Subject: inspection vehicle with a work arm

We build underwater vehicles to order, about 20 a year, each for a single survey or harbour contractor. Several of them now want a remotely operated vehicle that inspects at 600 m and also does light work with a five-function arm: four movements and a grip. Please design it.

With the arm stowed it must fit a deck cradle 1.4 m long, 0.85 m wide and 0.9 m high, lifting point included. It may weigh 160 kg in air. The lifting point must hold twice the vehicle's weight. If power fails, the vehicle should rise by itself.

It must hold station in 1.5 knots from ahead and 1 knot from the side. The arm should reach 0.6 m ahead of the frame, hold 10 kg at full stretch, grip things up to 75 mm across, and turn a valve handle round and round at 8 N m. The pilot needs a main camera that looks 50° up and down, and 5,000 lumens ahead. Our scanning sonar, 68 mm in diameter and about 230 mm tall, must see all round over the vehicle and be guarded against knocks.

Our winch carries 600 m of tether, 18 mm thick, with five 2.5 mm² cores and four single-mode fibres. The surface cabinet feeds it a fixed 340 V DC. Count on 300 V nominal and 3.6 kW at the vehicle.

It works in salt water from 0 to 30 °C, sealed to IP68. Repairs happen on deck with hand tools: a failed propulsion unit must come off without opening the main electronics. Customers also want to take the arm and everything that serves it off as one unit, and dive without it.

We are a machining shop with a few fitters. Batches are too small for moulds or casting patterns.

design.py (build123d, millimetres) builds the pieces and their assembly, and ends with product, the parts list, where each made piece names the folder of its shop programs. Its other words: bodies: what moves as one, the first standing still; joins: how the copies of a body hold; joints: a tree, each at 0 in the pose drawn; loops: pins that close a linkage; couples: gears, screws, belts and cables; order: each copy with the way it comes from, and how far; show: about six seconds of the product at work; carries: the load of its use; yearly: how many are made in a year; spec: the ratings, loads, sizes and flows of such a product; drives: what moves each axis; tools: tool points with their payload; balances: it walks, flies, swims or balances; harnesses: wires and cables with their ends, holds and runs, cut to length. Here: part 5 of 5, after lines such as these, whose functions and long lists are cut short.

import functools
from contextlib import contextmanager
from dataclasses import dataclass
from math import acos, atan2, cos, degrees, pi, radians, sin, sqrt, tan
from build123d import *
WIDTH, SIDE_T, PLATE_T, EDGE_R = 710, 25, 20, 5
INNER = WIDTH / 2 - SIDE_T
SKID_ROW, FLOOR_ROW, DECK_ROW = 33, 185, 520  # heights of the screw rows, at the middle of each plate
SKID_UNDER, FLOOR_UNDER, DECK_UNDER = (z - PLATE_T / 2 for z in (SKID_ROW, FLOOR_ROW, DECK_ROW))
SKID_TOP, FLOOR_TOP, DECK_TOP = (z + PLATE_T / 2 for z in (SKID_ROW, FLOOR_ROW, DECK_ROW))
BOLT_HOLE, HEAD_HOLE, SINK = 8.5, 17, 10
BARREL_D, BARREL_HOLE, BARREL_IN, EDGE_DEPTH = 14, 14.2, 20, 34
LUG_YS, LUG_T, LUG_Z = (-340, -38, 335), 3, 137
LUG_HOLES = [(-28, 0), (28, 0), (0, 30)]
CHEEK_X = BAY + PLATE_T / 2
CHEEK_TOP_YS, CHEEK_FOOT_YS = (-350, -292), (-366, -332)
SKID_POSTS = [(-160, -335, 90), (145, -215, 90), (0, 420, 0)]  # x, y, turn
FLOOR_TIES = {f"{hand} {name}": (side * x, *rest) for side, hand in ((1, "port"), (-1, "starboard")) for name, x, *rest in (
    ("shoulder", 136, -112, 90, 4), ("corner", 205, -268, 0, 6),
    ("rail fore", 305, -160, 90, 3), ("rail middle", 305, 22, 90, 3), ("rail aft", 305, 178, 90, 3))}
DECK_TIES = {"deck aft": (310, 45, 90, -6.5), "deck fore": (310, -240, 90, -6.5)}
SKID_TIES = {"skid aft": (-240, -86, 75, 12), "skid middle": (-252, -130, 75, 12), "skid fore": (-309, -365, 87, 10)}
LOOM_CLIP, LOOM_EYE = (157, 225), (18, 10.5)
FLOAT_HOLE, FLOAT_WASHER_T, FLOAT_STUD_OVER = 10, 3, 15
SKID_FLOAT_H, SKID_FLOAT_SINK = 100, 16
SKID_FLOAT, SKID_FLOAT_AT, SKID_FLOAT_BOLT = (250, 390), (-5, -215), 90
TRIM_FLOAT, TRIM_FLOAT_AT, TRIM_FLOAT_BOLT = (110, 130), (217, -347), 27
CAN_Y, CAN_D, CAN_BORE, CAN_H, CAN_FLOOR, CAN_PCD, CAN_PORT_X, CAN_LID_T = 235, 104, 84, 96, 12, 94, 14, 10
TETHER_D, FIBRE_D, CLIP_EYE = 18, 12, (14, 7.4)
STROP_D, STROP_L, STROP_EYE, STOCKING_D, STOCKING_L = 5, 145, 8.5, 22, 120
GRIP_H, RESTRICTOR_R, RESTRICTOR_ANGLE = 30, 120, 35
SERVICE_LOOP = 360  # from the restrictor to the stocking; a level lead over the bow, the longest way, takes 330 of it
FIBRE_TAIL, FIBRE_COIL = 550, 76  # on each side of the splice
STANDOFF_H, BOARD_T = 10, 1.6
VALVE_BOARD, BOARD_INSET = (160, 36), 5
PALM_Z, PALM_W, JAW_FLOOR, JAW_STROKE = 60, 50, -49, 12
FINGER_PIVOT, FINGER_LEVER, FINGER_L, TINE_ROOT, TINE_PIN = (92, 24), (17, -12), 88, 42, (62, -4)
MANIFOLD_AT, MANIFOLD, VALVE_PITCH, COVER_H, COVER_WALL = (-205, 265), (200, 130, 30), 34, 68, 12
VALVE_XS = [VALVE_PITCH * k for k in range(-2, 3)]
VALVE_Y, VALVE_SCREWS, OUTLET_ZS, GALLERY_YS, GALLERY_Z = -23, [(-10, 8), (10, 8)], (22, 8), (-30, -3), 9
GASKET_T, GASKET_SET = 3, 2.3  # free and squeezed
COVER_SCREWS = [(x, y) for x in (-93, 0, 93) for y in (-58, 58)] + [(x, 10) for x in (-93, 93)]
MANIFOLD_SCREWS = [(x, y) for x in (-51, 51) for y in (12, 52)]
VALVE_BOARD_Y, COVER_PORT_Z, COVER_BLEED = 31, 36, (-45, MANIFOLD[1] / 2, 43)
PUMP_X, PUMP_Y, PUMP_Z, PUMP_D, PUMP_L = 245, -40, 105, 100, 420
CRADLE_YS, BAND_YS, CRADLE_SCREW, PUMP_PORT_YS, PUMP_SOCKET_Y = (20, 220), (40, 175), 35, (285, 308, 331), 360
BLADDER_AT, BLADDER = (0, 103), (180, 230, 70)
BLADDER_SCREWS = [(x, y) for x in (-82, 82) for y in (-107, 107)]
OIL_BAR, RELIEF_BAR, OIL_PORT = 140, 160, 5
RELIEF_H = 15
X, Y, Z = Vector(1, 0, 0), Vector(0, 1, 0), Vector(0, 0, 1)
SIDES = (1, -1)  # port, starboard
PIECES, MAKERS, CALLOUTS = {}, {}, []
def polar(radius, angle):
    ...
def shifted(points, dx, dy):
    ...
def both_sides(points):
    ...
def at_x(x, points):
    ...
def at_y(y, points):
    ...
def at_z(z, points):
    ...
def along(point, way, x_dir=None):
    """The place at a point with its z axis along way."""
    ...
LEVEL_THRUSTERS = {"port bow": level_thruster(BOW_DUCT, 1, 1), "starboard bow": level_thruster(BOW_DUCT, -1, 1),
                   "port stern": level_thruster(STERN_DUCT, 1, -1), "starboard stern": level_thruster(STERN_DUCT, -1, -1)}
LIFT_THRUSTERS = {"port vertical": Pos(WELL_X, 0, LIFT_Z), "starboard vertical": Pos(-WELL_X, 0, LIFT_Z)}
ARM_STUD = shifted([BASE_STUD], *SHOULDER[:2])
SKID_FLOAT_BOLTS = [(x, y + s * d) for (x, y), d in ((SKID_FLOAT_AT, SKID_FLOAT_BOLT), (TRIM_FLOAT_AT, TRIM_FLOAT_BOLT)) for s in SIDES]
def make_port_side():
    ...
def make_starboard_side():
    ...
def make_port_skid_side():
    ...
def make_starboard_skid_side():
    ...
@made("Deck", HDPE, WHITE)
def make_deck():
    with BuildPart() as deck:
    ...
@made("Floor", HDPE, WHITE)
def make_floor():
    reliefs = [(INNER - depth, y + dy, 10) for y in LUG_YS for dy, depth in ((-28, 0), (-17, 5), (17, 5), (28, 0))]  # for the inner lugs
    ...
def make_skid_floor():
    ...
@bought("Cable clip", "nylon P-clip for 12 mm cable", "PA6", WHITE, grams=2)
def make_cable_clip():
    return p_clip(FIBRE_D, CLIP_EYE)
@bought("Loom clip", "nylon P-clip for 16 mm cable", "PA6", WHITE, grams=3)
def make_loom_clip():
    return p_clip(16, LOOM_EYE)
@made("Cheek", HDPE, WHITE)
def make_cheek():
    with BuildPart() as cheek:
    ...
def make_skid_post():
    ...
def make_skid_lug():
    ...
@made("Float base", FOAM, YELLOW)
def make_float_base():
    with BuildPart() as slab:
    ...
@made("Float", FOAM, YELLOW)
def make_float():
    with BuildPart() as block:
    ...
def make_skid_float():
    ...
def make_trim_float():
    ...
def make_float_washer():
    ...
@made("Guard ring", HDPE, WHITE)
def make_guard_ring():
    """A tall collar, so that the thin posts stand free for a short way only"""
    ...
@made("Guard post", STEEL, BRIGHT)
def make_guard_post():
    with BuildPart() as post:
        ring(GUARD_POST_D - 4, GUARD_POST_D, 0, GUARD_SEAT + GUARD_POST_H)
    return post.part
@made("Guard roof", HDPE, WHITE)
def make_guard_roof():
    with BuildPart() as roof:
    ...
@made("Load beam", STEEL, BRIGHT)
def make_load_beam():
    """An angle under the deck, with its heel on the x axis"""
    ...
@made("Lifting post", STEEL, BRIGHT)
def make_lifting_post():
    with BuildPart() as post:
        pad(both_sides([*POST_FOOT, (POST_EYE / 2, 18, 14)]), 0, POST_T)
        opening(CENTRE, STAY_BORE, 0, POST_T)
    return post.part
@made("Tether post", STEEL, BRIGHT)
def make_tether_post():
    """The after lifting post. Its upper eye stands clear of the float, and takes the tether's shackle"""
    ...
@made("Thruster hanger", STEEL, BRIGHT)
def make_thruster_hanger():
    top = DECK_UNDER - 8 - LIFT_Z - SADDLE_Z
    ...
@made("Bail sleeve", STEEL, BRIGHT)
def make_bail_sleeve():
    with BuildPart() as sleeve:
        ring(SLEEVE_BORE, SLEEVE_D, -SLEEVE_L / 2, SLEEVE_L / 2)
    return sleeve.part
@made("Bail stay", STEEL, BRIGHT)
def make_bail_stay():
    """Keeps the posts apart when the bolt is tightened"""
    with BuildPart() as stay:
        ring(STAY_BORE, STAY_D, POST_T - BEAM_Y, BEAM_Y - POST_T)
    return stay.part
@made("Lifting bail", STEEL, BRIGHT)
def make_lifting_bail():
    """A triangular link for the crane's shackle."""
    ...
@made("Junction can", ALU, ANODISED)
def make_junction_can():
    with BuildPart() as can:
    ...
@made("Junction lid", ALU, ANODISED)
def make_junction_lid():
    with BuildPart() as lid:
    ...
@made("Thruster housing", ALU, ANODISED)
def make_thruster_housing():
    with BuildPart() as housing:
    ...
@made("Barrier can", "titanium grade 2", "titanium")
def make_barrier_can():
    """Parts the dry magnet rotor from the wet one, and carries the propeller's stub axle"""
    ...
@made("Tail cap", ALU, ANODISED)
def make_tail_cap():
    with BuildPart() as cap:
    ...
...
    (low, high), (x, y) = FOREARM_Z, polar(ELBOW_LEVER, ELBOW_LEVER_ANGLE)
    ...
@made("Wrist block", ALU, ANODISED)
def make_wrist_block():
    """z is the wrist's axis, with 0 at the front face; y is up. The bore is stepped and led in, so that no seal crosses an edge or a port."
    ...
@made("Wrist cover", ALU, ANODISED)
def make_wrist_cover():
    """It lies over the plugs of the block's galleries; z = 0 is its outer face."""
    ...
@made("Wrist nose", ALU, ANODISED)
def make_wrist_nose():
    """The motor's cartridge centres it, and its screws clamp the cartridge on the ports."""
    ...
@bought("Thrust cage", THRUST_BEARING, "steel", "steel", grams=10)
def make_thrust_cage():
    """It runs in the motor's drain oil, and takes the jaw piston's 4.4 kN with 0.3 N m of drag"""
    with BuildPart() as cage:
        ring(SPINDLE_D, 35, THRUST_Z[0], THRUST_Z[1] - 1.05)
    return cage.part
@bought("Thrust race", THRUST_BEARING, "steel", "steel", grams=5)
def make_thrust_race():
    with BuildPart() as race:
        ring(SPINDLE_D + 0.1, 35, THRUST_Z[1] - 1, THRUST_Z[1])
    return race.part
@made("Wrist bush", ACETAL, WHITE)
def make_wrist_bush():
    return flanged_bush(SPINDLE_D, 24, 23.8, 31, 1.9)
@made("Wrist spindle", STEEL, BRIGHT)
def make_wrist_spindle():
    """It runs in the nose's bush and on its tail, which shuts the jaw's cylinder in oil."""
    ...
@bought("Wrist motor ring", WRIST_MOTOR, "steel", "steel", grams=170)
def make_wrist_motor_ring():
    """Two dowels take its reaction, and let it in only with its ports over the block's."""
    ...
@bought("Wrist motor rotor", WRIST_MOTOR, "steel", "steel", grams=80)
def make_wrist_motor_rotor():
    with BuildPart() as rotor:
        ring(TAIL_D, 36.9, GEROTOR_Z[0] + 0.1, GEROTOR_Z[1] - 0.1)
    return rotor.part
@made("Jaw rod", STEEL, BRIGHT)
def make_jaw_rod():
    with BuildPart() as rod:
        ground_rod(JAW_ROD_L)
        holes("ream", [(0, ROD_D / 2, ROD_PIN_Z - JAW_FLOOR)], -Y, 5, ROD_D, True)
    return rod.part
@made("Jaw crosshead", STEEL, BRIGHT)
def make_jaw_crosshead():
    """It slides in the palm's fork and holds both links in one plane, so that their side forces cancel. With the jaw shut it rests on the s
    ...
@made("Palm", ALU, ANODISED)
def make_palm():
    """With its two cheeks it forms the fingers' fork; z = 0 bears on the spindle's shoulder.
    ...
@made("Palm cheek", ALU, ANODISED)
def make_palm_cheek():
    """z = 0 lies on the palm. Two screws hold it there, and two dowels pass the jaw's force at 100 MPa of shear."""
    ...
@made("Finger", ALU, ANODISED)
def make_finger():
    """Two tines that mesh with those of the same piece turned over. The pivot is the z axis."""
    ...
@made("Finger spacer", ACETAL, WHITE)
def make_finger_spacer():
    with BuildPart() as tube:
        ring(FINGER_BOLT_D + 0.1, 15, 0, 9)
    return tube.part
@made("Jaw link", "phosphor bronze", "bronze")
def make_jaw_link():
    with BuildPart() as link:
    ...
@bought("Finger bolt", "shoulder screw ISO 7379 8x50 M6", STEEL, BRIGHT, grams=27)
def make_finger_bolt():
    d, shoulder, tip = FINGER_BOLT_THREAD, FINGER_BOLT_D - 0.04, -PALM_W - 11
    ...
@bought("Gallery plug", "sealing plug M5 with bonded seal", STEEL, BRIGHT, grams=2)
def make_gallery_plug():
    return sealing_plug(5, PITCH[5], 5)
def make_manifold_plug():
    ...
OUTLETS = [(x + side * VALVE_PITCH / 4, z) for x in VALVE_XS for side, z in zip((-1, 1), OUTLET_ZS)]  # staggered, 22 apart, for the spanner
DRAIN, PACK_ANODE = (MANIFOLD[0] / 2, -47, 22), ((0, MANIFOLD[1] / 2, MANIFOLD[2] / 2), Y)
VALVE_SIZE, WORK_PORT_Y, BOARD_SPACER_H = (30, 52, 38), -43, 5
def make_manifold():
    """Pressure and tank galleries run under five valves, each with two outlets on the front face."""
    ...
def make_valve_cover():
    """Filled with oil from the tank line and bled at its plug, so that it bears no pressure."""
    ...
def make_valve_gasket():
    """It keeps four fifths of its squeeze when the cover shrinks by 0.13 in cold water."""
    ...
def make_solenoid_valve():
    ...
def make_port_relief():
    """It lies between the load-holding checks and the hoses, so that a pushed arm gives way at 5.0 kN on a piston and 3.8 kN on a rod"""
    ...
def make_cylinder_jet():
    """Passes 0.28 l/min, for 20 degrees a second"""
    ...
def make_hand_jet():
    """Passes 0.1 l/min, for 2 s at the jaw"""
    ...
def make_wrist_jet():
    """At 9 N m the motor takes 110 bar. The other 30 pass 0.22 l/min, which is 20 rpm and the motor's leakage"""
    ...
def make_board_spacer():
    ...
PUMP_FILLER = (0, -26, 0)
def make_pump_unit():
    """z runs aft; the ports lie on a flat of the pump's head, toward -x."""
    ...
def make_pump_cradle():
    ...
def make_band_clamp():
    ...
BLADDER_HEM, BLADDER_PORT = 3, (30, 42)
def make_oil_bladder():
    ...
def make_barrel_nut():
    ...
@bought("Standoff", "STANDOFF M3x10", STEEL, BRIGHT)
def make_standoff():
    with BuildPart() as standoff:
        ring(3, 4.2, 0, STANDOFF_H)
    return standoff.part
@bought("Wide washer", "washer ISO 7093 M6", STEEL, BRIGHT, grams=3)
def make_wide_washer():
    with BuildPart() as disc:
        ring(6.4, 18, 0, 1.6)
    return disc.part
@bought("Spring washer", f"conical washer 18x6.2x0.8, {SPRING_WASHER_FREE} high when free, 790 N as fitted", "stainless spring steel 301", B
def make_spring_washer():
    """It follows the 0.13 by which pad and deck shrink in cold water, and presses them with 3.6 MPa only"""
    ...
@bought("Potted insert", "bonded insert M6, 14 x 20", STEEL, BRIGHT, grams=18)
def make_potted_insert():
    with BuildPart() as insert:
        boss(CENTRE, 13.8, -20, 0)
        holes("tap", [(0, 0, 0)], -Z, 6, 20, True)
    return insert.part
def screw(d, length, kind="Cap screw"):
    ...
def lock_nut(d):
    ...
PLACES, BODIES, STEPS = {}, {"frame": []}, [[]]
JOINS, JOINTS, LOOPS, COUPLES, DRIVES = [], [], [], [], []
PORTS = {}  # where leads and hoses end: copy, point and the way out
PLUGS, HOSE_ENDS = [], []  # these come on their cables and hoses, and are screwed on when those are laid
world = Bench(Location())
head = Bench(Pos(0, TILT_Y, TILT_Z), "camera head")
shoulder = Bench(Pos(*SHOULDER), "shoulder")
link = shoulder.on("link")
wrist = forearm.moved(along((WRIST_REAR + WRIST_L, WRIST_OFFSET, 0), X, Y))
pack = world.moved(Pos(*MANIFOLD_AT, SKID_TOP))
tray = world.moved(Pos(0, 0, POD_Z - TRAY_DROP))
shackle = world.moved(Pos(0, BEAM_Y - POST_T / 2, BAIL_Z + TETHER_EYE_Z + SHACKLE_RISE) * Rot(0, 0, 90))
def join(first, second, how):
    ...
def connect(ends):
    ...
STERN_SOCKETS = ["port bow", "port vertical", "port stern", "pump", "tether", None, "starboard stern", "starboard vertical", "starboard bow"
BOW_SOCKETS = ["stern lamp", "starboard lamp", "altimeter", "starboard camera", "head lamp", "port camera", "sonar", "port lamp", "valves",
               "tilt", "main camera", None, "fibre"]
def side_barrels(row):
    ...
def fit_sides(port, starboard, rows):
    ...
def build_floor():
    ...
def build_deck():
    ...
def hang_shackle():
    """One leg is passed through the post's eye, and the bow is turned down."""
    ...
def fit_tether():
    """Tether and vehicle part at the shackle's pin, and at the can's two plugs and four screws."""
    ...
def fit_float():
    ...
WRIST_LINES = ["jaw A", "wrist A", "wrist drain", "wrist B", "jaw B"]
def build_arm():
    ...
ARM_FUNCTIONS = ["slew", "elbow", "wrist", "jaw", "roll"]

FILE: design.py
def build_valve_pack():
    length, depth, height = MANIFOLD
    pack.put(make_manifold)
    pack.fit(make_manifold_plug, [(-length / 2, y, GALLERY_Z) for y in GALLERY_YS], -X)
    for name, y in zip(("pack P", "pack T"), GALLERY_YS):
        pack.hose_end(name, (length / 2, y, GALLERY_Z), X, SUPPLY_LINE)
    for name, mouth in zip([f"pack {f} {line}" for f in ARM_FUNCTIONS for line in "AB"], at_y(-depth / 2, OUTLETS)):
        pack.hose_end(name, mouth, -Y)
    pack.banjo("pack wrist drain", DRAIN, X, -Y)
    pack.anode(*PACK_ANODE)
    for name, x in zip(ARM_FUNCTIONS, VALVE_XS):
        pack.put({"wrist": make_wrist_jet, "jaw": make_hand_jet}.get(name, make_cylinder_jet), Pos(x, GALLERY_YS[0], height - 0.5))
        pack.put(make_port_relief, Pos(x, VALVE_Y, height))
        valve = pack.moved(Pos(x, VALVE_Y, height + RELIEF_H))
        valve.port(f"{name} valve", valve.put(make_solenoid_valve), (0, VALVE_SIZE[1] / 2, 33), Y)
        valve.screws(4, 60, at_z(VALVE_SIZE[2], VALVE_SCREWS), Z)
    corners = shifted(board_holes(VALVE_BOARD), 0, VALVE_BOARD_Y)
    pack.fit(make_board_spacer, at_z(height, corners), Z)
    pack.put(make_valve_board, Pos(0, VALVE_BOARD_Y, height + BOARD_SPACER_H))
    pack.screws(3, 12, at_z(height + BOARD_SPACER_H + BOARD_T, corners), Z)
    pack.put(make_valve_gasket, Pos(0, 0, height))
    cover = pack.moved(Pos(0, 0, height + GASKET_SET))
    with cover.group("valve cover", Z, COVER_H):
        cover.put(make_valve_cover)
        cover.fit(make_vent_plug, [COVER_BLEED], Y)
        cover.socket("valves", (length / 2, VALVE_BOARD_Y, COVER_PORT_Z), X)
    cover.washer_screws(5, 80, at_z(COVER_H, COVER_SCREWS), Z)


def fit_pump():
    pump = world.moved(along((PUMP_X, 0, PUMP_Z), -Y, X))
    pump.put_all(make_pump_cradle, [Pos(0, 0, -y) for y in CRADLE_YS], Y)
    world.washer_screws(6, 35, [(PUMP_X + side * CRADLE_SCREW, y, SKID_UNDER) for side in SIDES for y in CRADLE_YS], -Z)
    flat = PUMP_X - PUMP_D / 2 - 2
    with world.group("pump", Z, 50):
        case = world.moved(along((PUMP_X, PUMP_Y, PUMP_Z), Y, X))
        unit = case.put(make_pump_unit, way=-Y)
        case.fit(make_vent_plug, [PUMP_FILLER], -Z)
        for name, y in zip(("pump suction", "pump P", "pump T"), PUMP_PORT_YS):
            world.hose_end(name, (flat, y, PUMP_Z), -X, SUPPLY_LINE)
        world.socket("pump", (flat, PUMP_SOCKET_Y, PUMP_Z), -X, PUMP_INLET)
    for y in BAND_YS:
        band = pump.copy(make_band_clamp, Pos(0, 0, -y))
        STEPS[-1].append({"put": [band], "in_place": "threaded"})
        join(band, unit, "clamp")


def lug_bolts(which):
    for side in SIDES:
        heads = [p for y in LUG_YS for p in at_x(side * (WIDTH / 2 + LUG_T), shifted(which, y, LUG_Z))]
        world.washer_screws(8, 45, heads, X * side, "Button screw")
        world.put_all(lock_nut(8), [along((side * (INNER - LUG_T), y, z), -X * side, Y) for _, y, z in heads], -X * side, 14)


def build_skid():
    world.put(make_skid_floor, Pos(0, 0, SKID_UNDER))
    side_barrels(SKID_ROW)
    build_arm()
    for x, y, turn in SKID_POSTS:
        post = world.moved(Pos(x, y, SKID_TOP) * Rot(0, 0, turn) * along((0, PLATE_T / 2, 0), -Y, X))
        post.put(make_skid_post, way=Y)
        post.put_all(make_barrel_nut, [along((0, h, PLATE_T / 2), Z, Y) for h in (BARREL_IN, FLOOR_UNDER - SKID_TOP - BARREL_IN)], Z, 22)
        world.washer_screws(8, 40, [(x, y, SKID_UNDER + SINK)], -Z)
    fit_sides(make_port_skid_side, make_starboard_skid_side, [SKID_ROW])
    world.put_all(make_skid_lug, [along((x, y, LUG_Z), X, Y) for y in LUG_YS for x in (-WIDTH / 2 - LUG_T, -INNER, INNER - LUG_T, WIDTH / 2)], Z)
    lug_bolts(LUG_HOLES[:2])
    with world.group("valve pack", Z, 130):
        build_valve_pack()
    pack.washer_screws(6, 30, at_z(-PLATE_T, MANIFOLD_SCREWS), -Z)
    fit_pump()
    bladder = world.moved(Pos(*BLADDER_AT, SKID_TOP))
    bladder.put(make_oil_bladder, travel=130)
    bladder.bolts(6, 35, at_z(BLADDER_HEM, BLADDER_SCREWS), Z, BLADDER_HEM + PLATE_T)
    bladder.hose_end("bladder", at_y(BLADDER[1] / 2, [BLADDER_PORT])[0], Y, SUPPLY_LINE)
    connect(HOSE_ENDS)
    world.put(make_skid_float, Pos(*SKID_FLOAT_AT, SKID_TOP), Z, 140)
    world.put(make_trim_float, Pos(*TRIM_FLOAT_AT, SKID_TOP), Z, 140)
    seat = SKID_TOP + SKID_FLOAT_H - SKID_FLOAT_SINK
    world.fit(make_float_washer, at_z(seat, SKID_FLOAT_BOLTS), Z)
    world.bolts(8, 120, at_z(seat + FLOAT_WASHER_T, SKID_FLOAT_BOLTS), Z, seat + FLOAT_WASHER_T - SKID_UNDER, ["nut"])


build_floor()
with world.group("deck", Z, 420):
    build_deck()
world.by_way_of(Z * 10, Y * 70, Z * 400)
world.washer_screws(8, 40, at_z(DECK_TOP - SINK, both_sides([(CHEEK_X, y) for y in CHEEK_TOP_YS])), Z)
fit_sides(make_port_side, make_starboard_side, [FLOOR_ROW, DECK_ROW])
hang_shackle()
fit_float()
fit_tether()
with world.group("skid", -Z, 60):
    build_skid()
lug_bolts(LUG_HOLES[2:])
world.fit(lock_nut(8), world.washers(8, at_z(FLOOR_TOP, ARM_STUD), Z), Z, 16)
for (post_x, post_y, _), outward in zip(SKID_POSTS, (-Y * 220, X * 240, Y * 80)):
    post_head = world.washers(8, [(post_x, post_y, FLOOR_TOP - SINK)], Z)
    world.by_way_of(Z * 60, outward)
    world.screws(8, 40, post_head, Z)
    world.by_way_of(Z * 90, outward)
connect(PLUGS)

# ---------------------------------------------------------------- wiring
# +300V, 12 A: from the surface cabinet, whose stop button and insulation monitor cut it, by the tether and the junction can to the power board.
#   Fused there: six thrusters (1.5 A each; the driver in each tail reads its motor's Hall sensors), the pump (2 A) and the converter (0.7 A).
#   The cabinet gives a fixed 340 V, of which 600 m of tether drop 57 at full load. All loads take 200 to 450 V and feed nothing back;
#   a varistor on the power board clips the tether's surges. Once the supply is cut, a dump on that board takes the bus under 60 V within 1 s.
# PE: the tether's fifth core, to earth screws in the junction can and the pod. From there by the power board and the fifth core of each
#   drive cable to the pump's case, and to an earth screw in each thruster's tail cap, which seats on bare metal.
# +24V, 8 A: from the converter to the control board. Fused there: four lamps (0.9 A each, on MOSFET dimmers), three cameras, sonar, altimeter,
#   depth sensor, multiplexer and valve board (a MOSFET for each of ten coils of 0.33 A). A DRV8870 drives the tilt motor, at 0.33 A at most;
#   the motor's brake has a fuse, a MOSFET and two cores of its own.
# +5V, 0.5 A: on the control board, for the controller, compass and gyro, tilt potentiometer and RS-485 drivers.
# Thrusters and pump share the RS-485 pair DRIVE, whose common is 0V. An isolated transceiver and 8 mm of bare board part it from the 24 V side.
# Altimeter and valve board share the pair BUS; the valve board reports water in the oil. Drives and valves stop when their pair is silent for 0.5 s.
# Video, sonar and the pair TOP go up one of the tether's four fibres. Each unit has a cable of its own name to its socket on the pod.
@dataclass
class Header:
    """A connector of a made board, with the nets of its pins and the current of what it feeds."""
    board: str
    ref: str
    family: str
    at: tuple
    nets: list
    amps: float


def headers(board, rows):
    return {name: Header(f"{board}-1", f"J{k}", *row) for k, (name, *row) in enumerate(rows, 1)}


def net(name, what):
    return f"{name} {what}".upper().replace(" ", "_")


def high_outlet(name, side, y, amps=1.5, pins=5):
    """Its first pin lies inboard."""
    return name, f"pluggable {HIGH_PITCH}", (side * (20 + HIGH_PITCH * (pins - 1) / 2), y), [net(name, "300V"), *DRIVE_BUS, "PE"][:pins], amps


def low_outlet(name, at, amps, *signals):
    return name, "JST XH", at, [net(name, "24V"), net(name, "dim") if "lamp" in name else "GND", *signals], amps


BUS, SONAR_PAIR, VIDEO = ["BUS_A", "BUS_B"], ["SONAR_A", "SONAR_B"], ["VIDEO1", "VIDEO2", "VIDEO3"]
DRIVE_BUS, HIGH_PITCH, HIGH_ROWS = ["0V", "DRIVE_A", "DRIVE_B"], 7.62, [30 - 22 * k for k in range(4)]
FORE_ROW, AFT_ROW, BACK_ROW = -55, -24, 55
POWER_HEADERS = headers("Power board", [
    ("tether", f"pluggable {HIGH_PITCH}", (0, 46), ["+300V", "+300V", "0V", "0V", "PE"], 5.9),
    *[high_outlet(f"{hand} {name}", side, y) for side, hand in zip(SIDES, ("port", "starboard")) for name, y in zip(("bow", "vertical", "stern"), HIGH_ROWS)],
    high_outlet("pump", 1, HIGH_ROWS[3], 2), high_outlet("converter", -1, HIGH_ROWS[3], 0.7, 2), ("bus", "JST XH", (0, -48), DRIVE_BUS, 0.05)])
CONTROL_HEADERS = headers("Control board", [
    ("supply", "JST VH", (-31, 52), ["+24V", "GND"], 6.7), ("bus", "JST XH", (0, BACK_ROW + 2), DRIVE_BUS, 0.05),
    ("leak probe", "JST XH", (-22, FORE_ROW), ["LEAK", "GND"], 0.02),
    low_outlet("multiplexer", (35, BACK_ROW), 0.2, *VIDEO, "TOP_A", "TOP_B", *SONAR_PAIR),
    low_outlet("valves", (38, FORE_ROW), 1.7, *BUS), ("tilt", "JST XH", (-3, FORE_ROW), ["TILT_24V", "TILT_BRAKE", "TILT_1", "TILT_2", "+5V", "TILT_ANGLE", "GND"], 0.4),
    low_outlet("Depth sensor", (18, FORE_ROW), 0.02, "DEPTH"), low_outlet("stern lamp", (-40, FORE_ROW), 0.9),
    low_outlet("starboard lamp", (-50, AFT_ROW), 0.9), low_outlet("altimeter", (-36, AFT_ROW), 0.1, *BUS),
    low_outlet("starboard camera", (-21, AFT_ROW), 0.1, VIDEO[1]), low_outlet("head lamp", (-7, AFT_ROW), 0.9),
    low_outlet("main camera", (7, AFT_ROW), 0.2, VIDEO[0]), low_outlet("port camera", (21, AFT_ROW), 0.1, VIDEO[2]),
    low_outlet("sonar", (36, AFT_ROW), 0.2, *SONAR_PAIR), low_outlet("port lamp", (50, AFT_ROW), 0.9)])
VALVE_HEADERS = headers("Valve board", [
    ("supply", "JST XH", (48, 11), CONTROL_HEADERS["valves"].nets, 1.7),
    *[(name, "JST XH", (0.95 * x, 0), [net("valves", "24V"), net(name, "A"), net(name, "B")], 0.33) for name, x in zip(ARM_FUNCTIONS, VALVE_XS)]])
TETHER = POWER_HEADERS["tether"]
HARNESSES = []
COLOURS = ["red", "black", "white", "green", "blue", "yellow", "orange", "violet", "grey"]
NUMBERED = {"keyed": "numbered sleeve"}
# Kind and diameter of each cable and hose
DRIVE_CABLE, FEED_CABLE = ("5x0.5 PUR cable 600 V, two twisted pairs and earth", 7), ("5x1.5 PUR cable 600 V", 9)
DRIVE_TAIL, UNIT_TAIL = ("0.5 twisted PTFE cable 600 V", 4.5), ("0.34 twisted PTFE cable", 3.5)
PATCH_FIBRE, BARE_FIBRE = ("yellow fibre patch lead", 2), ("buffered bend-insensitive fibre G.657.A2", 0.9)
HOSE, SUPPLY_HOSE = ("black hydraulic hose DN2, 400 bar", 5), ("black hydraulic hose DN4, 340 bar", 8)


class Harness:
    """Ends are ports or headers, by name. In a run, numbers are free lengths and triples are points on the way."""

    def __init__(self, name, after=None):
        self.parts = {"name": name, "ends": {}, "holds": {}, "runs": [], "wires": [], "cables": []} | ({"after": after} if after else {})
        HARNESSES.append(self.parts)

    def end(self, port, by, **more):
        self.parts["ends"][port] = PORTS.get(port, {}) | {"by": by} | more
        return port

    def plug(self, header, **more):
        name = f"{header.board} {header.ref}"
        self.parts["ends"][name] = {"board": header.board, "ref": header.ref, **NUMBERED, **more}
        return name

    def pair(self, other, name, by, at, out, **more):
        """An inline pair with another harness; out is the way that this one's wires leave."""
        other.end(name, by, at=at, out=[-v for v in out], mates=f"{self.parts['name']}.{name}", **more)
        return self.end(name, by, at=at, out=out, mates=f"{other.parts['name']}.{name}", **more)

    def breakout(self, name, at, way):
        self.parts["holds"][name] = {"at": at, "along": way}

    def run(self, *way, **more):
        for name in (step for step in way if isinstance(step, str)):
            if name in HOLDS:
                self.parts["holds"][name] = HOLDS[name]
        self.parts["runs"].append({"via": list(way), **more})

    def wires(self, first, second, nets, size, amps, start=0):
        self.parts["wires"] += [[name, f"{first}.{start + k + 1}", f"{second}.{k + 1}", f"{size} {colour(name, start + k)}", current(name, amps)] for k, name in enumerate(nets)]

    def cable(self, kind, first, second, header=None):
        cores = {"cores": [[name, str(k + 1), str(k + 1), colour(name, k), current(name, header.amps)] for k, name in enumerate(header.nets)]} if header else {}
        self.parts["cables"].append({"kind": kind[0], "d": kind[1], "from": first, "to": second, **cores})

    def earth(self, source, way, screw, size="AWG16 PTFE 600 V", by="ring M4", **more):
        self.run(source, *way, self.end(screw, by, **more))
        self.wires(source, screw, ["PE"], size, 0, TETHER.nets.index("PE"))

    def thruster_cable(self, name):
        """It is put through the gland, stripped, earthed on the tail cap and soldered to the driver before the tail is shut."""
        header, strip = POWER_HEADERS[name], self.end(name + " strip", "strip")
        self.cable(DRIVE_CABLE, self.end("pod " + name, "mould"), strip, header)
        self.run(name + " gland", 17, strip)
        self.run(strip, 24, self.end(name, "solder", after=PORTS[name]["on"]))
        self.wires(strip, name, header.nets[:-1], "AWG20 PTFE 600 V", header.amps)
        self.earth(strip, [60], name + " earth", "AWG20 PTFE 600 V", "ring M3", after=PORTS[name + " earth"]["on"])

    def unit_cable(self, name, by="mould", d=5.5, plug="mould"):
        header = CONTROL_HEADERS[name]
        kind = f"{len(header.nets)}x0.5 {'screened ' * ('camera' in name)}PUR robot cable", d
        self.cable(kind, self.end("pod " + name, plug), self.end(name, by), header)

    def hose(self, kind, first, second):
        self.cable(kind, self.end(first, "fitting"), self.end(second, "fitting"))


def colour(name, k):
    return "green-yellow" if name == "PE" else COLOURS[k]


def current(name, amps):
    return amps if name.endswith(("0V", "24V", "GND", "DIM", "BRAKE", "_1", "_2")) or name.split("_")[0].lower() in ARM_FUNCTIONS else 0.02


def ties(plate, z, places):
    return {name: {"tie": plate, "at": [x, y, z + lift], "along": [*polar(1, angle), 0]} for name, (x, y, angle, lift) in places.items()}


HOLDS = {name: {"by": port["on"], "at": port["at"], "along": port["out"]} for name, port in PORTS.items() if name.endswith(("gland", "grip", "restrictor", "clip", "stocking"))}
HOLDS |= ties("Floor-1", FLOOR_TOP, FLOOR_TIES) | ties("Deck-1", DECK_UNDER, DECK_TIES) | ties("Skid floor-1", SKID_TOP, SKID_TIES)


def leads(port, header, length, after, size="AWG22 PTFE", count=None):
    """The wires of a socket or unit. Their plug for the board goes on once they are threaded."""
    harness = Harness(port, after)
    first, second = harness.end(port, "lead"), harness.plug(header, fitted_in_place=True)
    harness.run(first, length, second, cover="twisted")
    harness.wires(first, second, header.nets[:count], size, header.amps)
    return harness


def pigtail(port, header, length, after, kind, *way):
    """The long leads of a pod socket are twisted and lie in a sleeve."""
    harness = Harness(port, after)
    first, second = harness.end(port, "lead"), harness.plug(header, fitted_in_place=True)
    harness.run(first, length, *way, second)
    harness.cable((f"{len(header.nets)}x{kind[0]}", kind[1]), first, second, header)


def wire_pod():
    """The bow cap's leads are plugged while it stands 180 off the tube, and then lie in a loop over the control board."""
    stern, bow = "@tray", "@stern cap with tray"
    for name, length in zip(filter(None, STERN_SOCKETS), (118, 130, 155, 180, 115, 155, 130, 118)):
        if name == "tether":
            harness = leads("pod tether leads", TETHER, length, stern, "AWG16 PTFE 600 V", count=4)
            harness.earth("pod tether leads", [110], "pod earth")
            harness.earth(f"{TETHER.board} {TETHER.ref}", [120], "board earth")
        else:
            pigtail(f"pod {name} leads", POWER_HEADERS[name], length, stern, DRIVE_TAIL)
    leads("Converter aft", POWER_HEADERS["converter"], 75, stern, "AWG20 PTFE 600 V")
    leads("Converter fore", CONTROL_HEADERS["supply"], 65, stern, "AWG16 PTFE")
    leads("Multiplexer fore", CONTROL_HEADERS["multiplexer"], 60, stern, "AWG24 PTFE")
    leads("leak probe", CONTROL_HEADERS["leak probe"], 60, stern, "AWG24 PTFE")
    pair = Harness("bus link", stern)
    first, second = pair.plug(POWER_HEADERS["bus"]), pair.plug(CONTROL_HEADERS["bus"])
    pair.run(first, 135, second, cover="twisted")
    pair.wires(first, second, DRIVE_BUS, "AWG22 PTFE 600 V", 0.05)
    for name, length in zip(BOW_SOCKETS, (260, 290, 300, 305, 310, 305, 300, 290, 260, 270, 300, 260)):
        port, header = f"pod {name} leads" if name else "Depth sensor", CONTROL_HEADERS[name or "Depth sensor"]
        x, _, z = PORTS[port]["at"]
        pigtail(port, header, length, bow, UNIT_TAIL, (0.8 * x, -60, max(z, 330)), (0.8 * x, 5, 320))
    x, y, z = PORTS["pod fibre leads"]["at"]
    patch, stub = Harness("multiplexer fibre", stern), Harness("pod fibre", bow)
    coupler = patch.pair(stub, "coupler", "LC", (x, y + 64, z), (0, 1, 0), row=(1, 0, 0))  # it comes out of the tube with the cap
    patch.cable(PATCH_FIBRE, patch.end("Multiplexer aft", "LC"), coupler)
    patch.run(coupler, 420, (-20, 40, 305), (-25, 150, 340), (10, 195, 360), (31, 135, 362), "Multiplexer aft")
    stub.cable(PATCH_FIBRE, stub.end("pod fibre leads", "lead"), coupler)
    stub.run("pod fibre leads", 30, coupler)


def wire_units():
    """Once the tilt unit's socket is tight, its leads are plugged to those of motor, brake and potentiometer outside the open end, and tucked in."""
    after, header = PORTS["tilt leads"]["on"], CONTROL_HEADERS["tilt"]
    tilt = Harness("tilt unit", after)
    socket = tilt.end("tilt leads", "lead")
    for name, start, count, y, length in (("tilt motor", 0, 4, 30, 100), ("tilt potentiometer", 4, 3, 19, 45)):
        unit, nets = Harness(name, after), header.nets[start:start + count]
        plug = tilt.pair(unit, name + " plug", f"PicoBlade {count}", head.point(-79, y, 0), (0, 0, 1), row=(0, 1, 0), body=head.body)
        tilt.run(socket, 70, plug)
        tilt.wires(socket, plug, nets, "AWG26 PTFE", header.amps, start)
        unit.run(unit.end(name, "lead"), length, plug)
        unit.wires(name, plug, nets, "AWG26 PTFE", header.amps)
    for name in ARM_FUNCTIONS:
        leads(f"{name} valve", VALVE_HEADERS[name], 58, "Valve gasket-1")
    leads("valves leads", VALVE_HEADERS["supply"], 95, "Valve gasket-1")


def fibre_coil(way):
    """Two turns round the inside of the junction can, from the splice upward or downward."""
    return [(*shifted([polar(FIBRE_COIL / 2, 90 + way * 60 * k)], 0, CAN_Y)[0], DECK_TOP + 48 + way * k) for k in range(1, 13)]


def wire_tether():
    """The fibre is spliced on the bench beside the open can, and its tails are coiled along the wall. The cores are plugged above the rim."""
    after, header = PORTS["can power leads"]["on"], TETHER
    tether = Harness("tether", after)
    x, y, z = PORTS["tether stocking"]["at"]
    top = tether.end("surface", "open", at=(x, y, z + 100), out=(0, 0, -1))
    strip = tether.end("strip", "strip", at=(0, CAN_Y, DECK_TOP + CAN_H + CAN_LID_T - 18), along=(0, 0, -1))
    tether.cable(("5x2.5 yellow aramid hybrid tether cable 600 V, with a tube of four single-mode optical cores", TETHER_D), top, strip, header)
    tether.run(top, 100, "tether stocking", STOCKING_L / 2 + SERVICE_LOOP, (19, 87, 844), (67, 85, 810), (106, 123, 788), (107, 181, 780), (68, 224, 769), "tether restrictor",
               round(RESTRICTOR_R * radians(RESTRICTOR_ANGLE) + GRIP_H / 2 - 2), "tether grip", GRIP_H / 2 + 18, strip)
    tails, stub, core = Harness("can power leads", after), Harness("can fibre leads", after), "2.5 mm2 PTFE 600 V"
    plug = tether.pair(tails, "plug", "Mega-Fit 2x3", (0, CAN_Y - 14, DECK_TOP + 42), (1, 0, 0), row=(0, 0, 1), fitted_in_place=True)
    tether.breakout("fan", (0, CAN_Y, DECK_TOP + 74), (0, 0, -1))
    tether.run(strip, 14, "fan", 100, (28, CAN_Y + 10, DECK_TOP + 52), plug)
    tether.run("fan", 90, (-22, CAN_Y, DECK_TOP + 64), tether.end("can earth", "ring M4"))
    tether.wires(strip, plug, header.nets[:-1], core, header.amps)
    for source in (strip, plug):
        tether.wires(source, "can earth", ["PE"], core, 0, header.nets.index("PE"))
    tails.run(plug, 110, (-30, CAN_Y + 10, DECK_TOP + 44), tails.end("can power leads", "lead"))
    tails.wires(plug, "can power leads", header.nets, "AWG16 PTFE 600 V", header.amps)
    fusion = tether.pair(stub, "fusion splice", "splice", (0, CAN_Y + 36, DECK_TOP + 48), (-1, 0, 0))
    tether.run(fusion, FIBRE_TAIL, *fibre_coil(1), strip)
    tether.cable(BARE_FIBRE, strip, fusion)  # it comes out of the tether's tube
    stub.run(fusion, FIBRE_TAIL, *fibre_coil(-1), stub.end("can fibre leads", "lead"))
    stub.cable(BARE_FIBRE, fusion, "can fibre leads")
    feed = Harness("power feed")
    feed.cable(FEED_CABLE, feed.end("can power", "mould", keyed="shell 18, male"), feed.end("pod tether", "mould", keyed="shell 18, female"), header)
    feed.run("can power", 300, (-14, 275, 428), (-6, 370, 435), (0, 408, 395), "pod tether")
    fibre = Harness("fibre lead")
    fibre.cable(("yellow armoured fibre", FIBRE_D), fibre.end("can fibre", "mould"), fibre.end("pod fibre", "mould"))
    fibre.run("can fibre", 480, (60, 205, 412), (150, 180, 425), (270, 140, 480), "deck aft", 285, "deck fore",
              425, (308, -365, 420), (239, -405, 305), "fibre clip", 275, "pod fibre")


def wire_thrusters():
    for s, hand in zip(SIDES, ("port", "starboard")):
        harness = Harness(f"{hand} thrusters")
        harness.breakout("gather", (s * 132, 335, 232), (s * 0.15, -0.85, -0.5))
        for name, z, length in (("bow", 262, 180), ("vertical", 280, 185), ("stern", 300, 205)):
            harness.thruster_cable(f"{hand} {name}")
            harness.run(f"pod {hand} {name}", length, (s * 92, 405, z), "gather")
        harness.breakout("fork", (s * 139, 185, FLOOR_TOP + LOOM_EYE[1]), (0, -1, 0))
        harness.run("gather", 125, f"{hand} clip", 40, "fork", cover="ties")
        harness.run("fork", 360, (s * 190, 120, 235), (s * 290, 130, 290), (s * 318, 160, 368), f"{hand} stern gland")
        harness.run("fork", 230, (s * 150, 60, 205), f"{hand} vertical gland")
        harness.run("fork", 298, f"{hand} shoulder", 378, (s * 142, -260, 255), (s * 140, -335, 305), (s * 132, -368, 350), f"{hand} bow gland")
    pump = Harness("pump")
    pump.cable(DRIVE_CABLE, pump.end("pod pump", "mould"), pump.end("pump", "mould"), POWER_HEADERS["pump"])
    pump.run("pod pump", 335, (30, 415, 300), (55, 378, 195), (70, 362, 125), "pump")


def wire_bow():
    for name, *way in (("tilt", 445, (-45, -270, 380), (-60, -225, 460)), ("head lamp", 505, (0, -255, 420), (8, -215, 520)),
                       ("port camera", 345, (50, -250, 400), (75, -250, 470), (85, -320, 425)),
                       ("starboard camera", 335, (-60, -250, 400), (-90, -250, 470), (-88, -320, 425))):
        harness = Harness(name)
        harness.unit_cable(name, d=5)
        harness.run("pod " + name, *way, name)
    camera = Harness("main camera")
    camera.unit_cable("main camera", "lead", 7, "solder")  # its plug is soldered and moulded on once the lead is through the gland
    camera.run("pod main camera", 540, (40, -290, 330), (60, -300, 410), (30, -240, 430), "main camera gland", 52, "main camera")
    port, starboard = Harness("port leads"), Harness("starboard leads")
    for harness, s, hand, names in ((port, 1, "port", ("valves", "port lamp", "sonar")), (starboard, -1, "starboard", ("stern lamp", "starboard lamp", "altimeter"))):
        harness.breakout("gather", (s * 125, -270, 216), (s * 0.92, 0, -0.38))
        for k, name in enumerate(names):
            harness.unit_cable(name)
            harness.run("pod " + name, 128 + 18 * k, "gather")
        harness.run("gather", 84, f"{hand} corner", cover="ties")
        harness.run(f"{hand} corner", 215, (s * 290, -310, 230), f"{hand} lamp")
        harness.run(f"{hand} corner", 170, f"{hand} rail fore", 183, f"{hand} rail middle", 157, f"{hand} rail aft")
    port.run("port corner", 380, (262, -300, 260), (255, -360, 400), "sonar")
    port.run("port rail aft", 455, (280, 275, 205), (150, 298, 175), (30, 296, 118), "valves")
    starboard.run("starboard corner", 265, (-262, -310, 245), (-230, -380, 305), "altimeter")
    starboard.run("starboard rail aft", 205, "stern lamp")
    echo = Harness("transducer lead")
    echo.cable(("PUR coax lead", 4), echo.end("transducer", "mould"), echo.end("altimeter echo", "mould"))
    echo.run("transducer", 255, (-212, -325, 175), (-214, -375, 270), "altimeter echo")


def lay_hoses():
    for first, second, *way in (("pump P", "pack P", 275, (70, 296, 68), (-20, 246, 55)), ("pump T", "pack T", 270, (60, 320, 70), (-20, 272, 55)),
                                ("bladder", "pump suction", 160, (60, 282, 92))):
        line = Harness(second)
        line.hose(SUPPLY_HOSE, first, second)
        line.run(first, *way, second)
    arm = Harness("arm hoses", "Trim float-1")
    for name, length in zip((f"{function} {line}" for function in ARM_FUNCTIONS for line in "AB"), (270, 265, 260, 260, 265, 265, 270, 275, 285, 290)):
        arm.hose(HOSE, "pack " + name, name)
        arm.run("pack " + name, length, "skid aft")
    arm.hose(HOSE, "pack wrist drain", "wrist drain")
    arm.run("pack wrist drain", 335, "skid aft")
    arm.run("skid aft", 46, "skid middle")
    arm.run("skid middle", 595, (-240, -380, 85), (-170, -417, 100), (-60, -417, 108), (-15, -445, 112), "roll A")
    arm.run("skid middle", 660, (-240, -380, 95), (-170, -417, 110), (-60, -417, 118), (-20, -438, 123), (-60, -458, 118), "roll B")
    arm.breakout("link", (-232, -718, 88), (0.85, 0.5, 0))
    arm.run("skid middle", 260, "skid fore", 445, (-317, -520, 62), (-335, -640, 80), (-300, -725, 88), "link", cover="spiral")
    arm.run("link", 145, (-170, -700, 120), "slew A")
    arm.run("link", 78, "slew B")
    arm.run("link", 125, (-208, -665, 82), "elbow A")
    arm.run("link", 145, (-160, -690, 82), "elbow B")
    for name, length in zip(WRIST_LINES, (298, 312, 326, 340, 354)):
        arm.run("link", length, (-170, -650, 88), (-130, -622, 112), (-70, -625, 120), name)


for lay in (wire_pod, wire_units, wire_tether, wire_thrusters, wire_bow, lay_hoses):
    lay()

def copies(name):
    return [place * MAKERS[name]() for place in PLACES[name]]


def listed(name):
    """A piece's entry in the parts list, with the threads that its drawing calls out."""
    threads = [{"male": h.kind == "male", "d": h.d, "pitch": h.pitch, "from": list(h.at), "to": list(h.at + h.way * h.depth)}
               for h in getattr(MAKERS[name], "holes", []) if h.pitch]
    return {**PIECES[name], "threads": threads} if threads else PIECES[name]


def base_first(joints, bodies=("frame",)):
    """The joints in the order of their tree."""
    level = [j for j in joints if j["on"] in bodies]
    return level + base_first(joints, [j["moves"] for j in level]) if level else []


def propellers(turns):
    return {name: 360 * turns for name in (*LEVEL_THRUSTERS, *LIFT_THRUSTERS)}


if __name__ == "__main__":
    assembly = Compound(children=[
        *copies("Floor"),  # Floor
        *copies("Barrel nut"),  # Barrel nut
        *copies("Cheek"),  # Cheek
        *copies("Washer M8"),  # Washer M8
        *copies("Cap screw M8x40"),  # Cap screw M8x40
        *copies("Cable clip"),  # Cable clip
        *copies("Button screw M5x16"),  # Button screw M5x16
        *copies("Tilt body"),  # Tilt body
        *copies("Tilt motor"),  # Tilt motor
        *copies("Tilt motor shaft"),  # Tilt motor shaft
        *copies("Cap screw M3x8"),  # Cap screw M3x8
        *copies("Tilt pinion"),  # Tilt pinion
        *copies("Set screw M4x5"),  # Set screw M4x5
        *copies("Tilt shaft"),  # Tilt shaft
        *copies("Tilt wheel"),  # Tilt wheel
        *copies("Dowel 4x20"),  # Dowel 4x20
        *copies("Tilt potentiometer"),  # Tilt potentiometer
        *copies("Potentiometer rotor"),  # Potentiometer rotor
        *copies("Tilt socket"),  # Tilt socket
        *copies("Tilt gasket"),  # Tilt gasket
        *copies("Tilt end plate"),  # Tilt end plate
        *copies("Bearing outer ring"),  # Bearing outer ring
        *copies("Bearing inner ring"),  # Bearing inner ring
        *copies("Shaft seal"),  # Shaft seal
        *copies("Cap screw M4x20"),  # Cap screw M4x20
        *copies("Tilt hub"),  # Tilt hub
        *copies("Dowel 3x20"),  # Dowel 3x20
        *copies("Button anode"),  # Button anode
        *copies("Cap screw M5x12"),  # Cap screw M5x12
        *copies("Lamp rail"),  # Lamp rail
        *copies("Lamp clamp"),  # Lamp clamp
        *copies("Countersunk screw M5x16"),  # Countersunk screw M5x16
        *copies("Lamp"),  # Lamp
        *copies("Lamp reflector"),  # Lamp reflector
        *copies("Lamp emitter"),  # Lamp emitter
        *copies("Washer M5"),  # Washer M5
        *copies("Cap screw M5x40"),  # Cap screw M5x40
        *copies("Lock nut M5"),  # Lock nut M5
        *copies("Instrument hoop"),  # Instrument hoop
        *copies("Button screw M5x12"),  # Button screw M5x12
        *copies("Camera shelf"),  # Camera shelf
        *copies("Cap screw M5x25"),  # Cap screw M5x25
        *copies("Camera saddle"),  # Camera saddle
        *copies("Camera housing"),  # Camera housing
        *copies("Penetrator"),  # Penetrator
        *copies("Camera module"),  # Camera module
        *copies("Camera port"),  # Camera port
        *copies("O ring 76.5x2"),  # O ring 76.5x2
        *copies("Camera bezel"),  # Camera bezel
        *copies("Button screw M4x30"),  # Button screw M4x30
        *copies("Small camera"),  # Small camera
        *copies("Small camera lens"),  # Small camera lens
        *copies("Camera clamp"),  # Camera clamp
        *copies("Washer M6"),  # Washer M6
        *copies("Cap screw M6x120"),  # Cap screw M6x120
        *copies("Lock nut M6"),  # Lock nut M6
        *copies("Cap screw M5x30"),  # Cap screw M5x30
        *copies("Lamp riser"),  # Lamp riser
        *copies("Cap screw M5x55"),  # Cap screw M5x55
        *copies("Loom clip"),  # Loom clip
        *copies("Cap screw M5x35"),  # Cap screw M5x35
        *copies("Trim weight"),  # Trim weight
        *copies("Cap screw M6x55"),  # Cap screw M6x55
        *copies("Altimeter transducer"),  # Altimeter transducer
        *copies("Pod saddle"),  # Pod saddle
        *copies("Pod tube"),  # Pod tube
        *copies("Pod stern cap"),  # Pod stern cap
        *copies("O ring 154x3.5"),  # O ring 154x3.5
        *copies("Power socket"),  # Power socket
        *copies("Feed inlet socket"),  # Feed inlet socket
        *copies("Vent plug"),  # Vent plug
        *copies("Cap screw M4x8"),  # Cap screw M4x8
        *copies("Tray"),  # Tray
        *copies("Standoff"),  # Standoff
        *copies("Heat shoe"),  # Heat shoe
        *copies("Countersunk screw M3x10"),  # Countersunk screw M3x10
        *copies("Leak probe"),  # Leak probe
        *copies("Power board"),  # Power board
        *copies("Control board"),  # Control board
        *copies("Cap screw M3x6"),  # Cap screw M3x6
        *copies("Multiplexer"),  # Multiplexer
        *copies("Converter"),  # Converter
        *copies("Pod bow cap"),  # Pod bow cap
        *copies("Bulkhead socket"),  # Bulkhead socket
        *copies("Depth sensor"),  # Depth sensor
        *copies("Optical socket"),  # Optical socket
        *copies("Pod clamp"),  # Pod clamp
        *copies("Cap screw M8x55"),  # Cap screw M8x55
        *copies("Deck"),  # Deck
        *copies("Load beam"),  # Load beam
        *copies("Tether post"),  # Tether post
        *copies("Thruster hanger"),  # Thruster hanger
        *copies("Lifting post"),  # Lifting post
        *copies("Cap screw M8x30"),  # Cap screw M8x30
        *copies("Lock nut M8"),  # Lock nut M8
        *copies("Sonar"),  # Sonar
        *copies("Sonar boot"),  # Sonar boot
        *copies("Sonar riser"),  # Sonar riser
        *copies("Strobe"),  # Strobe
        *copies("Strobe lens"),  # Strobe lens
        *copies("Strobe cap"),  # Strobe cap
        *copies("Altimeter holder"),  # Altimeter holder
        *copies("Button screw M6x25"),  # Button screw M6x25
        *copies("Altimeter"),  # Altimeter
        *copies("Clamp knob"),  # Clamp knob
        *copies("Thruster saddle"),  # Thruster saddle
        *copies("Cap screw M6x20"),  # Cap screw M6x20
        *copies("Thruster housing"),  # Thruster housing
        *copies("Motor stator"),  # Motor stator
        *copies("Motor rotor"),  # Motor rotor
        *copies("Gearbox ring"),  # Gearbox ring
        *copies("Gearbox sun"),  # Gearbox sun
        *copies("Gearbox carrier"),  # Gearbox carrier
        *copies("Inner magnet rotor"),  # Inner magnet rotor
        *copies("Thruster driver"),  # Thruster driver
        *copies("Cap screw M4x25"),  # Cap screw M4x25
        *copies("Barrier can"),  # Barrier can
        *copies("O ring 42.5x2"),  # O ring 42.5x2
        *copies("Duct spider"),  # Duct spider
        *copies("Cap screw M3x16"),  # Cap screw M3x16
        *copies("Tail cap"),  # Tail cap
        *copies("Cap screw M3x5"),  # Cap screw M3x5
        *copies("Cap screw M3x12"),  # Cap screw M3x12
        *copies("Can sleeve"),  # Can sleeve
        *copies("Thrust disc"),  # Thrust disc
        *copies("Stub sleeve"),  # Stub sleeve
        *copies("Propeller"),  # Propeller
        *copies("Propeller bush"),  # Propeller bush
        *copies("Outer magnet ring"),  # Outer magnet ring
        *copies("Hub bush"),  # Hub bush
        *copies("Hub cap"),  # Hub cap
        *copies("Duct"),  # Duct
        *copies("Button screw M4x12"),  # Button screw M4x12
        *copies("Thruster clamp"),  # Thruster clamp
        *copies("Cap screw M5x16"),  # Cap screw M5x16
        *copies("Anode"),  # Anode
        *copies("Cap screw M6x30"),  # Cap screw M6x30
        *copies("Thruster pad"),  # Thruster pad
        *copies("Wide washer"),  # Wide washer
        *copies("Spring washer"),  # Spring washer
        *copies("Cap screw M6x70"),  # Cap screw M6x70
        *copies("Port side"),  # Port side
        *copies("Cap screw M8x45"),  # Cap screw M8x45
        *copies("Starboard side"),  # Starboard side
        *copies("Shackle"),  # Shackle
        *copies("Bail sleeve"),  # Bail sleeve
        *copies("Lifting bail"),  # Lifting bail
        *copies("Bail stay"),  # Bail stay
        *copies("Cap screw M12x200"),  # Cap screw M12x200
        *copies("Lock nut M12"),  # Lock nut M12
        *copies("Float base"),  # Float base
        *copies("Float"),  # Float
        *copies("Float washer"),  # Float washer
        *copies("Stud M8x220"),  # Stud M8x220
        *copies("Stud M8x190"),  # Stud M8x190
        *copies("Potted insert"),  # Potted insert
        *copies("Guard ring"),  # Guard ring
        *copies("Cap screw M6x25"),  # Cap screw M6x25
        *copies("Guard post"),  # Guard post
        *copies("Guard roof"),  # Guard roof
        *copies("Cap screw M5x100"),  # Cap screw M5x100
        *copies("Junction can"),  # Junction can
        *copies("Feed outlet socket"),  # Feed outlet socket
        *copies("Junction lid"),  # Junction lid
        *copies("O ring 80.5x2"),  # O ring 80.5x2
        *copies("Tether grip"),  # Tether grip
        *copies("Bend restrictor"),  # Bend restrictor
        *copies("Cap screw M5x20"),  # Cap screw M5x20
        *copies("Tether stocking"),  # Tether stocking
        *copies("Shackle pin"),  # Shackle pin
        *copies("Skid floor"),  # Skid floor
        *copies("Arm base"),  # Arm base
        *copies("Link plate"),  # Link plate
        *copies("Arm pin"),  # Arm pin
        *copies("Link rib"),  # Link rib
        *copies("Cap screw M6x16"),  # Cap screw M6x16
        *copies("Short spacer"),  # Short spacer
        *copies("Long spacer"),  # Long spacer
        *copies("Forearm"),  # Forearm
        *copies("Upper elbow bush"),  # Upper elbow bush
        *copies("Lower elbow bush"),  # Lower elbow bush
        *copies("Eye bush"),  # Eye bush
        *copies("Wrist block"),  # Wrist block
        *copies("Cap screw M6x60"),  # Cap screw M6x60
        *copies("Gallery plug"),  # Gallery plug
        *copies("Wrist cover"),  # Wrist cover
        *copies("Dowel 5x12"),  # Dowel 5x12
        *copies("Hose adaptor"),  # Hose adaptor
        *copies("Piston"),  # Piston
        *copies("Jaw rod"),  # Jaw rod
        *copies("Piston seal"),  # Piston seal
        *copies("Wrist spindle"),  # Wrist spindle
        *copies("Wrist motor ring"),  # Wrist motor ring
        *copies("Wrist motor rotor"),  # Wrist motor rotor
        *copies("Spindle seal"),  # Spindle seal
        *copies("Rod seal"),  # Rod seal
        *copies("Rod wiper"),  # Rod wiper
        *copies("Rod guide"),  # Rod guide
        *copies("O ring 52.5x2"),  # O ring 52.5x2
        *copies("Thrust cage"),  # Thrust cage
        *copies("Thrust race"),  # Thrust race
        *copies("Wrist nose"),  # Wrist nose
        *copies("O ring 19.5x2"),  # O ring 19.5x2
        *copies("Wrist bush"),  # Wrist bush
        *copies("Palm"),  # Palm
        *copies("Dowel 4x10"),  # Dowel 4x10
        *copies("Palm cheek"),  # Palm cheek
        *copies("Set screw M4x16"),  # Set screw M4x16
        *copies("Jaw crosshead"),  # Jaw crosshead
        *copies("Jaw link"),  # Jaw link
        *copies("Dowel 5x24"),  # Dowel 5x24
        *copies("Dowel 5x20"),  # Dowel 5x20
        *copies("Finger"),  # Finger
        *copies("Dowel 4x24"),  # Dowel 4x24
        *copies("Finger spacer"),  # Finger spacer
        *copies("Finger bolt"),  # Finger bolt
        *copies("Cylinder barrel"),  # Cylinder barrel
        *copies("Piston rod"),  # Piston rod
        *copies("Cylinder gland"),  # Cylinder gland
        *copies("O ring 16.5x2"),  # O ring 16.5x2
        *copies("Long clevis"),  # Long clevis
        *copies("Clevis pin"),  # Clevis pin
        *copies("Pin clip"),  # Pin clip
        *copies("Knuckle"),  # Knuckle
        *copies("Slew bush"),  # Slew bush
        *copies("Roll shaft"),  # Roll shaft
        *copies("Roll crank"),  # Roll crank
        *copies("Dowel 6x40"),  # Dowel 6x40
        *copies("Clevis"),  # Clevis
        *copies("Banjo fitting"),  # Banjo fitting
        *copies("Rear base cap"),  # Rear base cap
        *copies("Base cap"),  # Base cap
        *copies("Cap screw M8x150"),  # Cap screw M8x150
        *copies("Base pillar"),  # Base pillar
        *copies("Stud M8x200"),  # Stud M8x200
        *copies("Skid post"),  # Skid post
        *copies("Port skid side"),  # Port skid side
        *copies("Starboard skid side"),  # Starboard skid side
        *copies("Skid lug"),  # Skid lug
        *copies("Button screw M8x45"),  # Button screw M8x45
        *copies("Manifold"),  # Manifold
        *copies("Manifold plug"),  # Manifold plug
        *copies("Supply adaptor"),  # Supply adaptor
        *copies("Cylinder jet"),  # Cylinder jet
        *copies("Port relief"),  # Port relief
        *copies("Solenoid valve"),  # Solenoid valve
        *copies("Cap screw M4x60"),  # Cap screw M4x60
        *copies("Wrist jet"),  # Wrist jet
        *copies("Hand jet"),  # Hand jet
        *copies("Board spacer"),  # Board spacer
        *copies("Valve board"),  # Valve board
        *copies("Valve gasket"),  # Valve gasket
        *copies("Valve cover"),  # Valve cover
        *copies("Cap screw M5x80"),  # Cap screw M5x80
        *copies("Pump cradle"),  # Pump cradle
        *copies("Cap screw M6x35"),  # Cap screw M6x35
        *copies("Pump unit"),  # Pump unit
        *copies("Pump socket"),  # Pump socket
        *copies("Band clamp"),  # Band clamp
        *copies("Oil bladder"),  # Oil bladder
        *copies("Hose fitting"),  # Hose fitting
        *copies("Supply fitting"),  # Supply fitting
        *copies("Skid float"),  # Skid float
        *copies("Trim float"),  # Trim float
        *copies("Cap screw M8x120"),  # Cap screw M8x120
        *copies("Tilt plug"),  # Tilt plug
        *copies("Power plug"),  # Power plug
        *copies("Female feed plug"),  # Female feed plug
        *copies("Signal plug"),  # Signal plug
        *copies("Optical plug"),  # Optical plug
        *copies("Male feed plug"),  # Male feed plug
        *copies("Pump plug"),  # Pump plug
    ])

product = {
    "name": "Inspection ROV with manipulator skid",
    "yearly": 20,
    "pieces": {name: listed(name) for name in PLACES},
    "bodies": BODIES,
    "joins": JOINS,
    "joints": base_first(JOINTS),
    "loops": LOOPS,
    "couples": COUPLES,
    "drives": DRIVES,
    "tools": [{"on": "Palm-1", "at": wrist.point(0, 0, FINGER_PIVOT[0] + 51), "payload_kg": 10}],
    "balances": True,
    "harnesses": HARNESSES,
    "order": STEPS[0],
    "show": [{"move": {"slew": -80, "elbow": -30, "tilt": 30, "jaw": JAW_STROKE, **propellers(1)}, "seconds": 1.4},
             {"move": {"elbow": 5, "wrist": 90, "roll": 10, "tilt": 40, **propellers(2)}, "seconds": 0.9},
             {"move": {"jaw": 1, **propellers(3)}, "seconds": 0.6},
             {"move": {"roll": -42, "slew": -45, "elbow": 25, "wrist": 180, "tilt": -20, **propellers(4)}, "seconds": 1.2},
             {"move": {"roll": 0, "elbow": 0, "wrist": 0, "tilt": 0, **propellers(5)}, "seconds": 0.8},
             {"move": {"slew": 0, "jaw": 0, **propellers(6)}, "seconds": 0.7}],
    "carries": [{"on": ["Lifting bail-1"], "newtons": 2900, "way": [0, 0, 1]}],  # twice its weight, on the crane
    "spec": {"grams": 120000, "volts": 300, "watts": 3600, "ip": 68,
             "loads": [*[{"in": f"Cylinder barrel-{k}", "bar": RELIEF_BAR} for k in (1, 2, 3)], {"in": "Manifold-1", "bar": RELIEF_BAR}]},
}
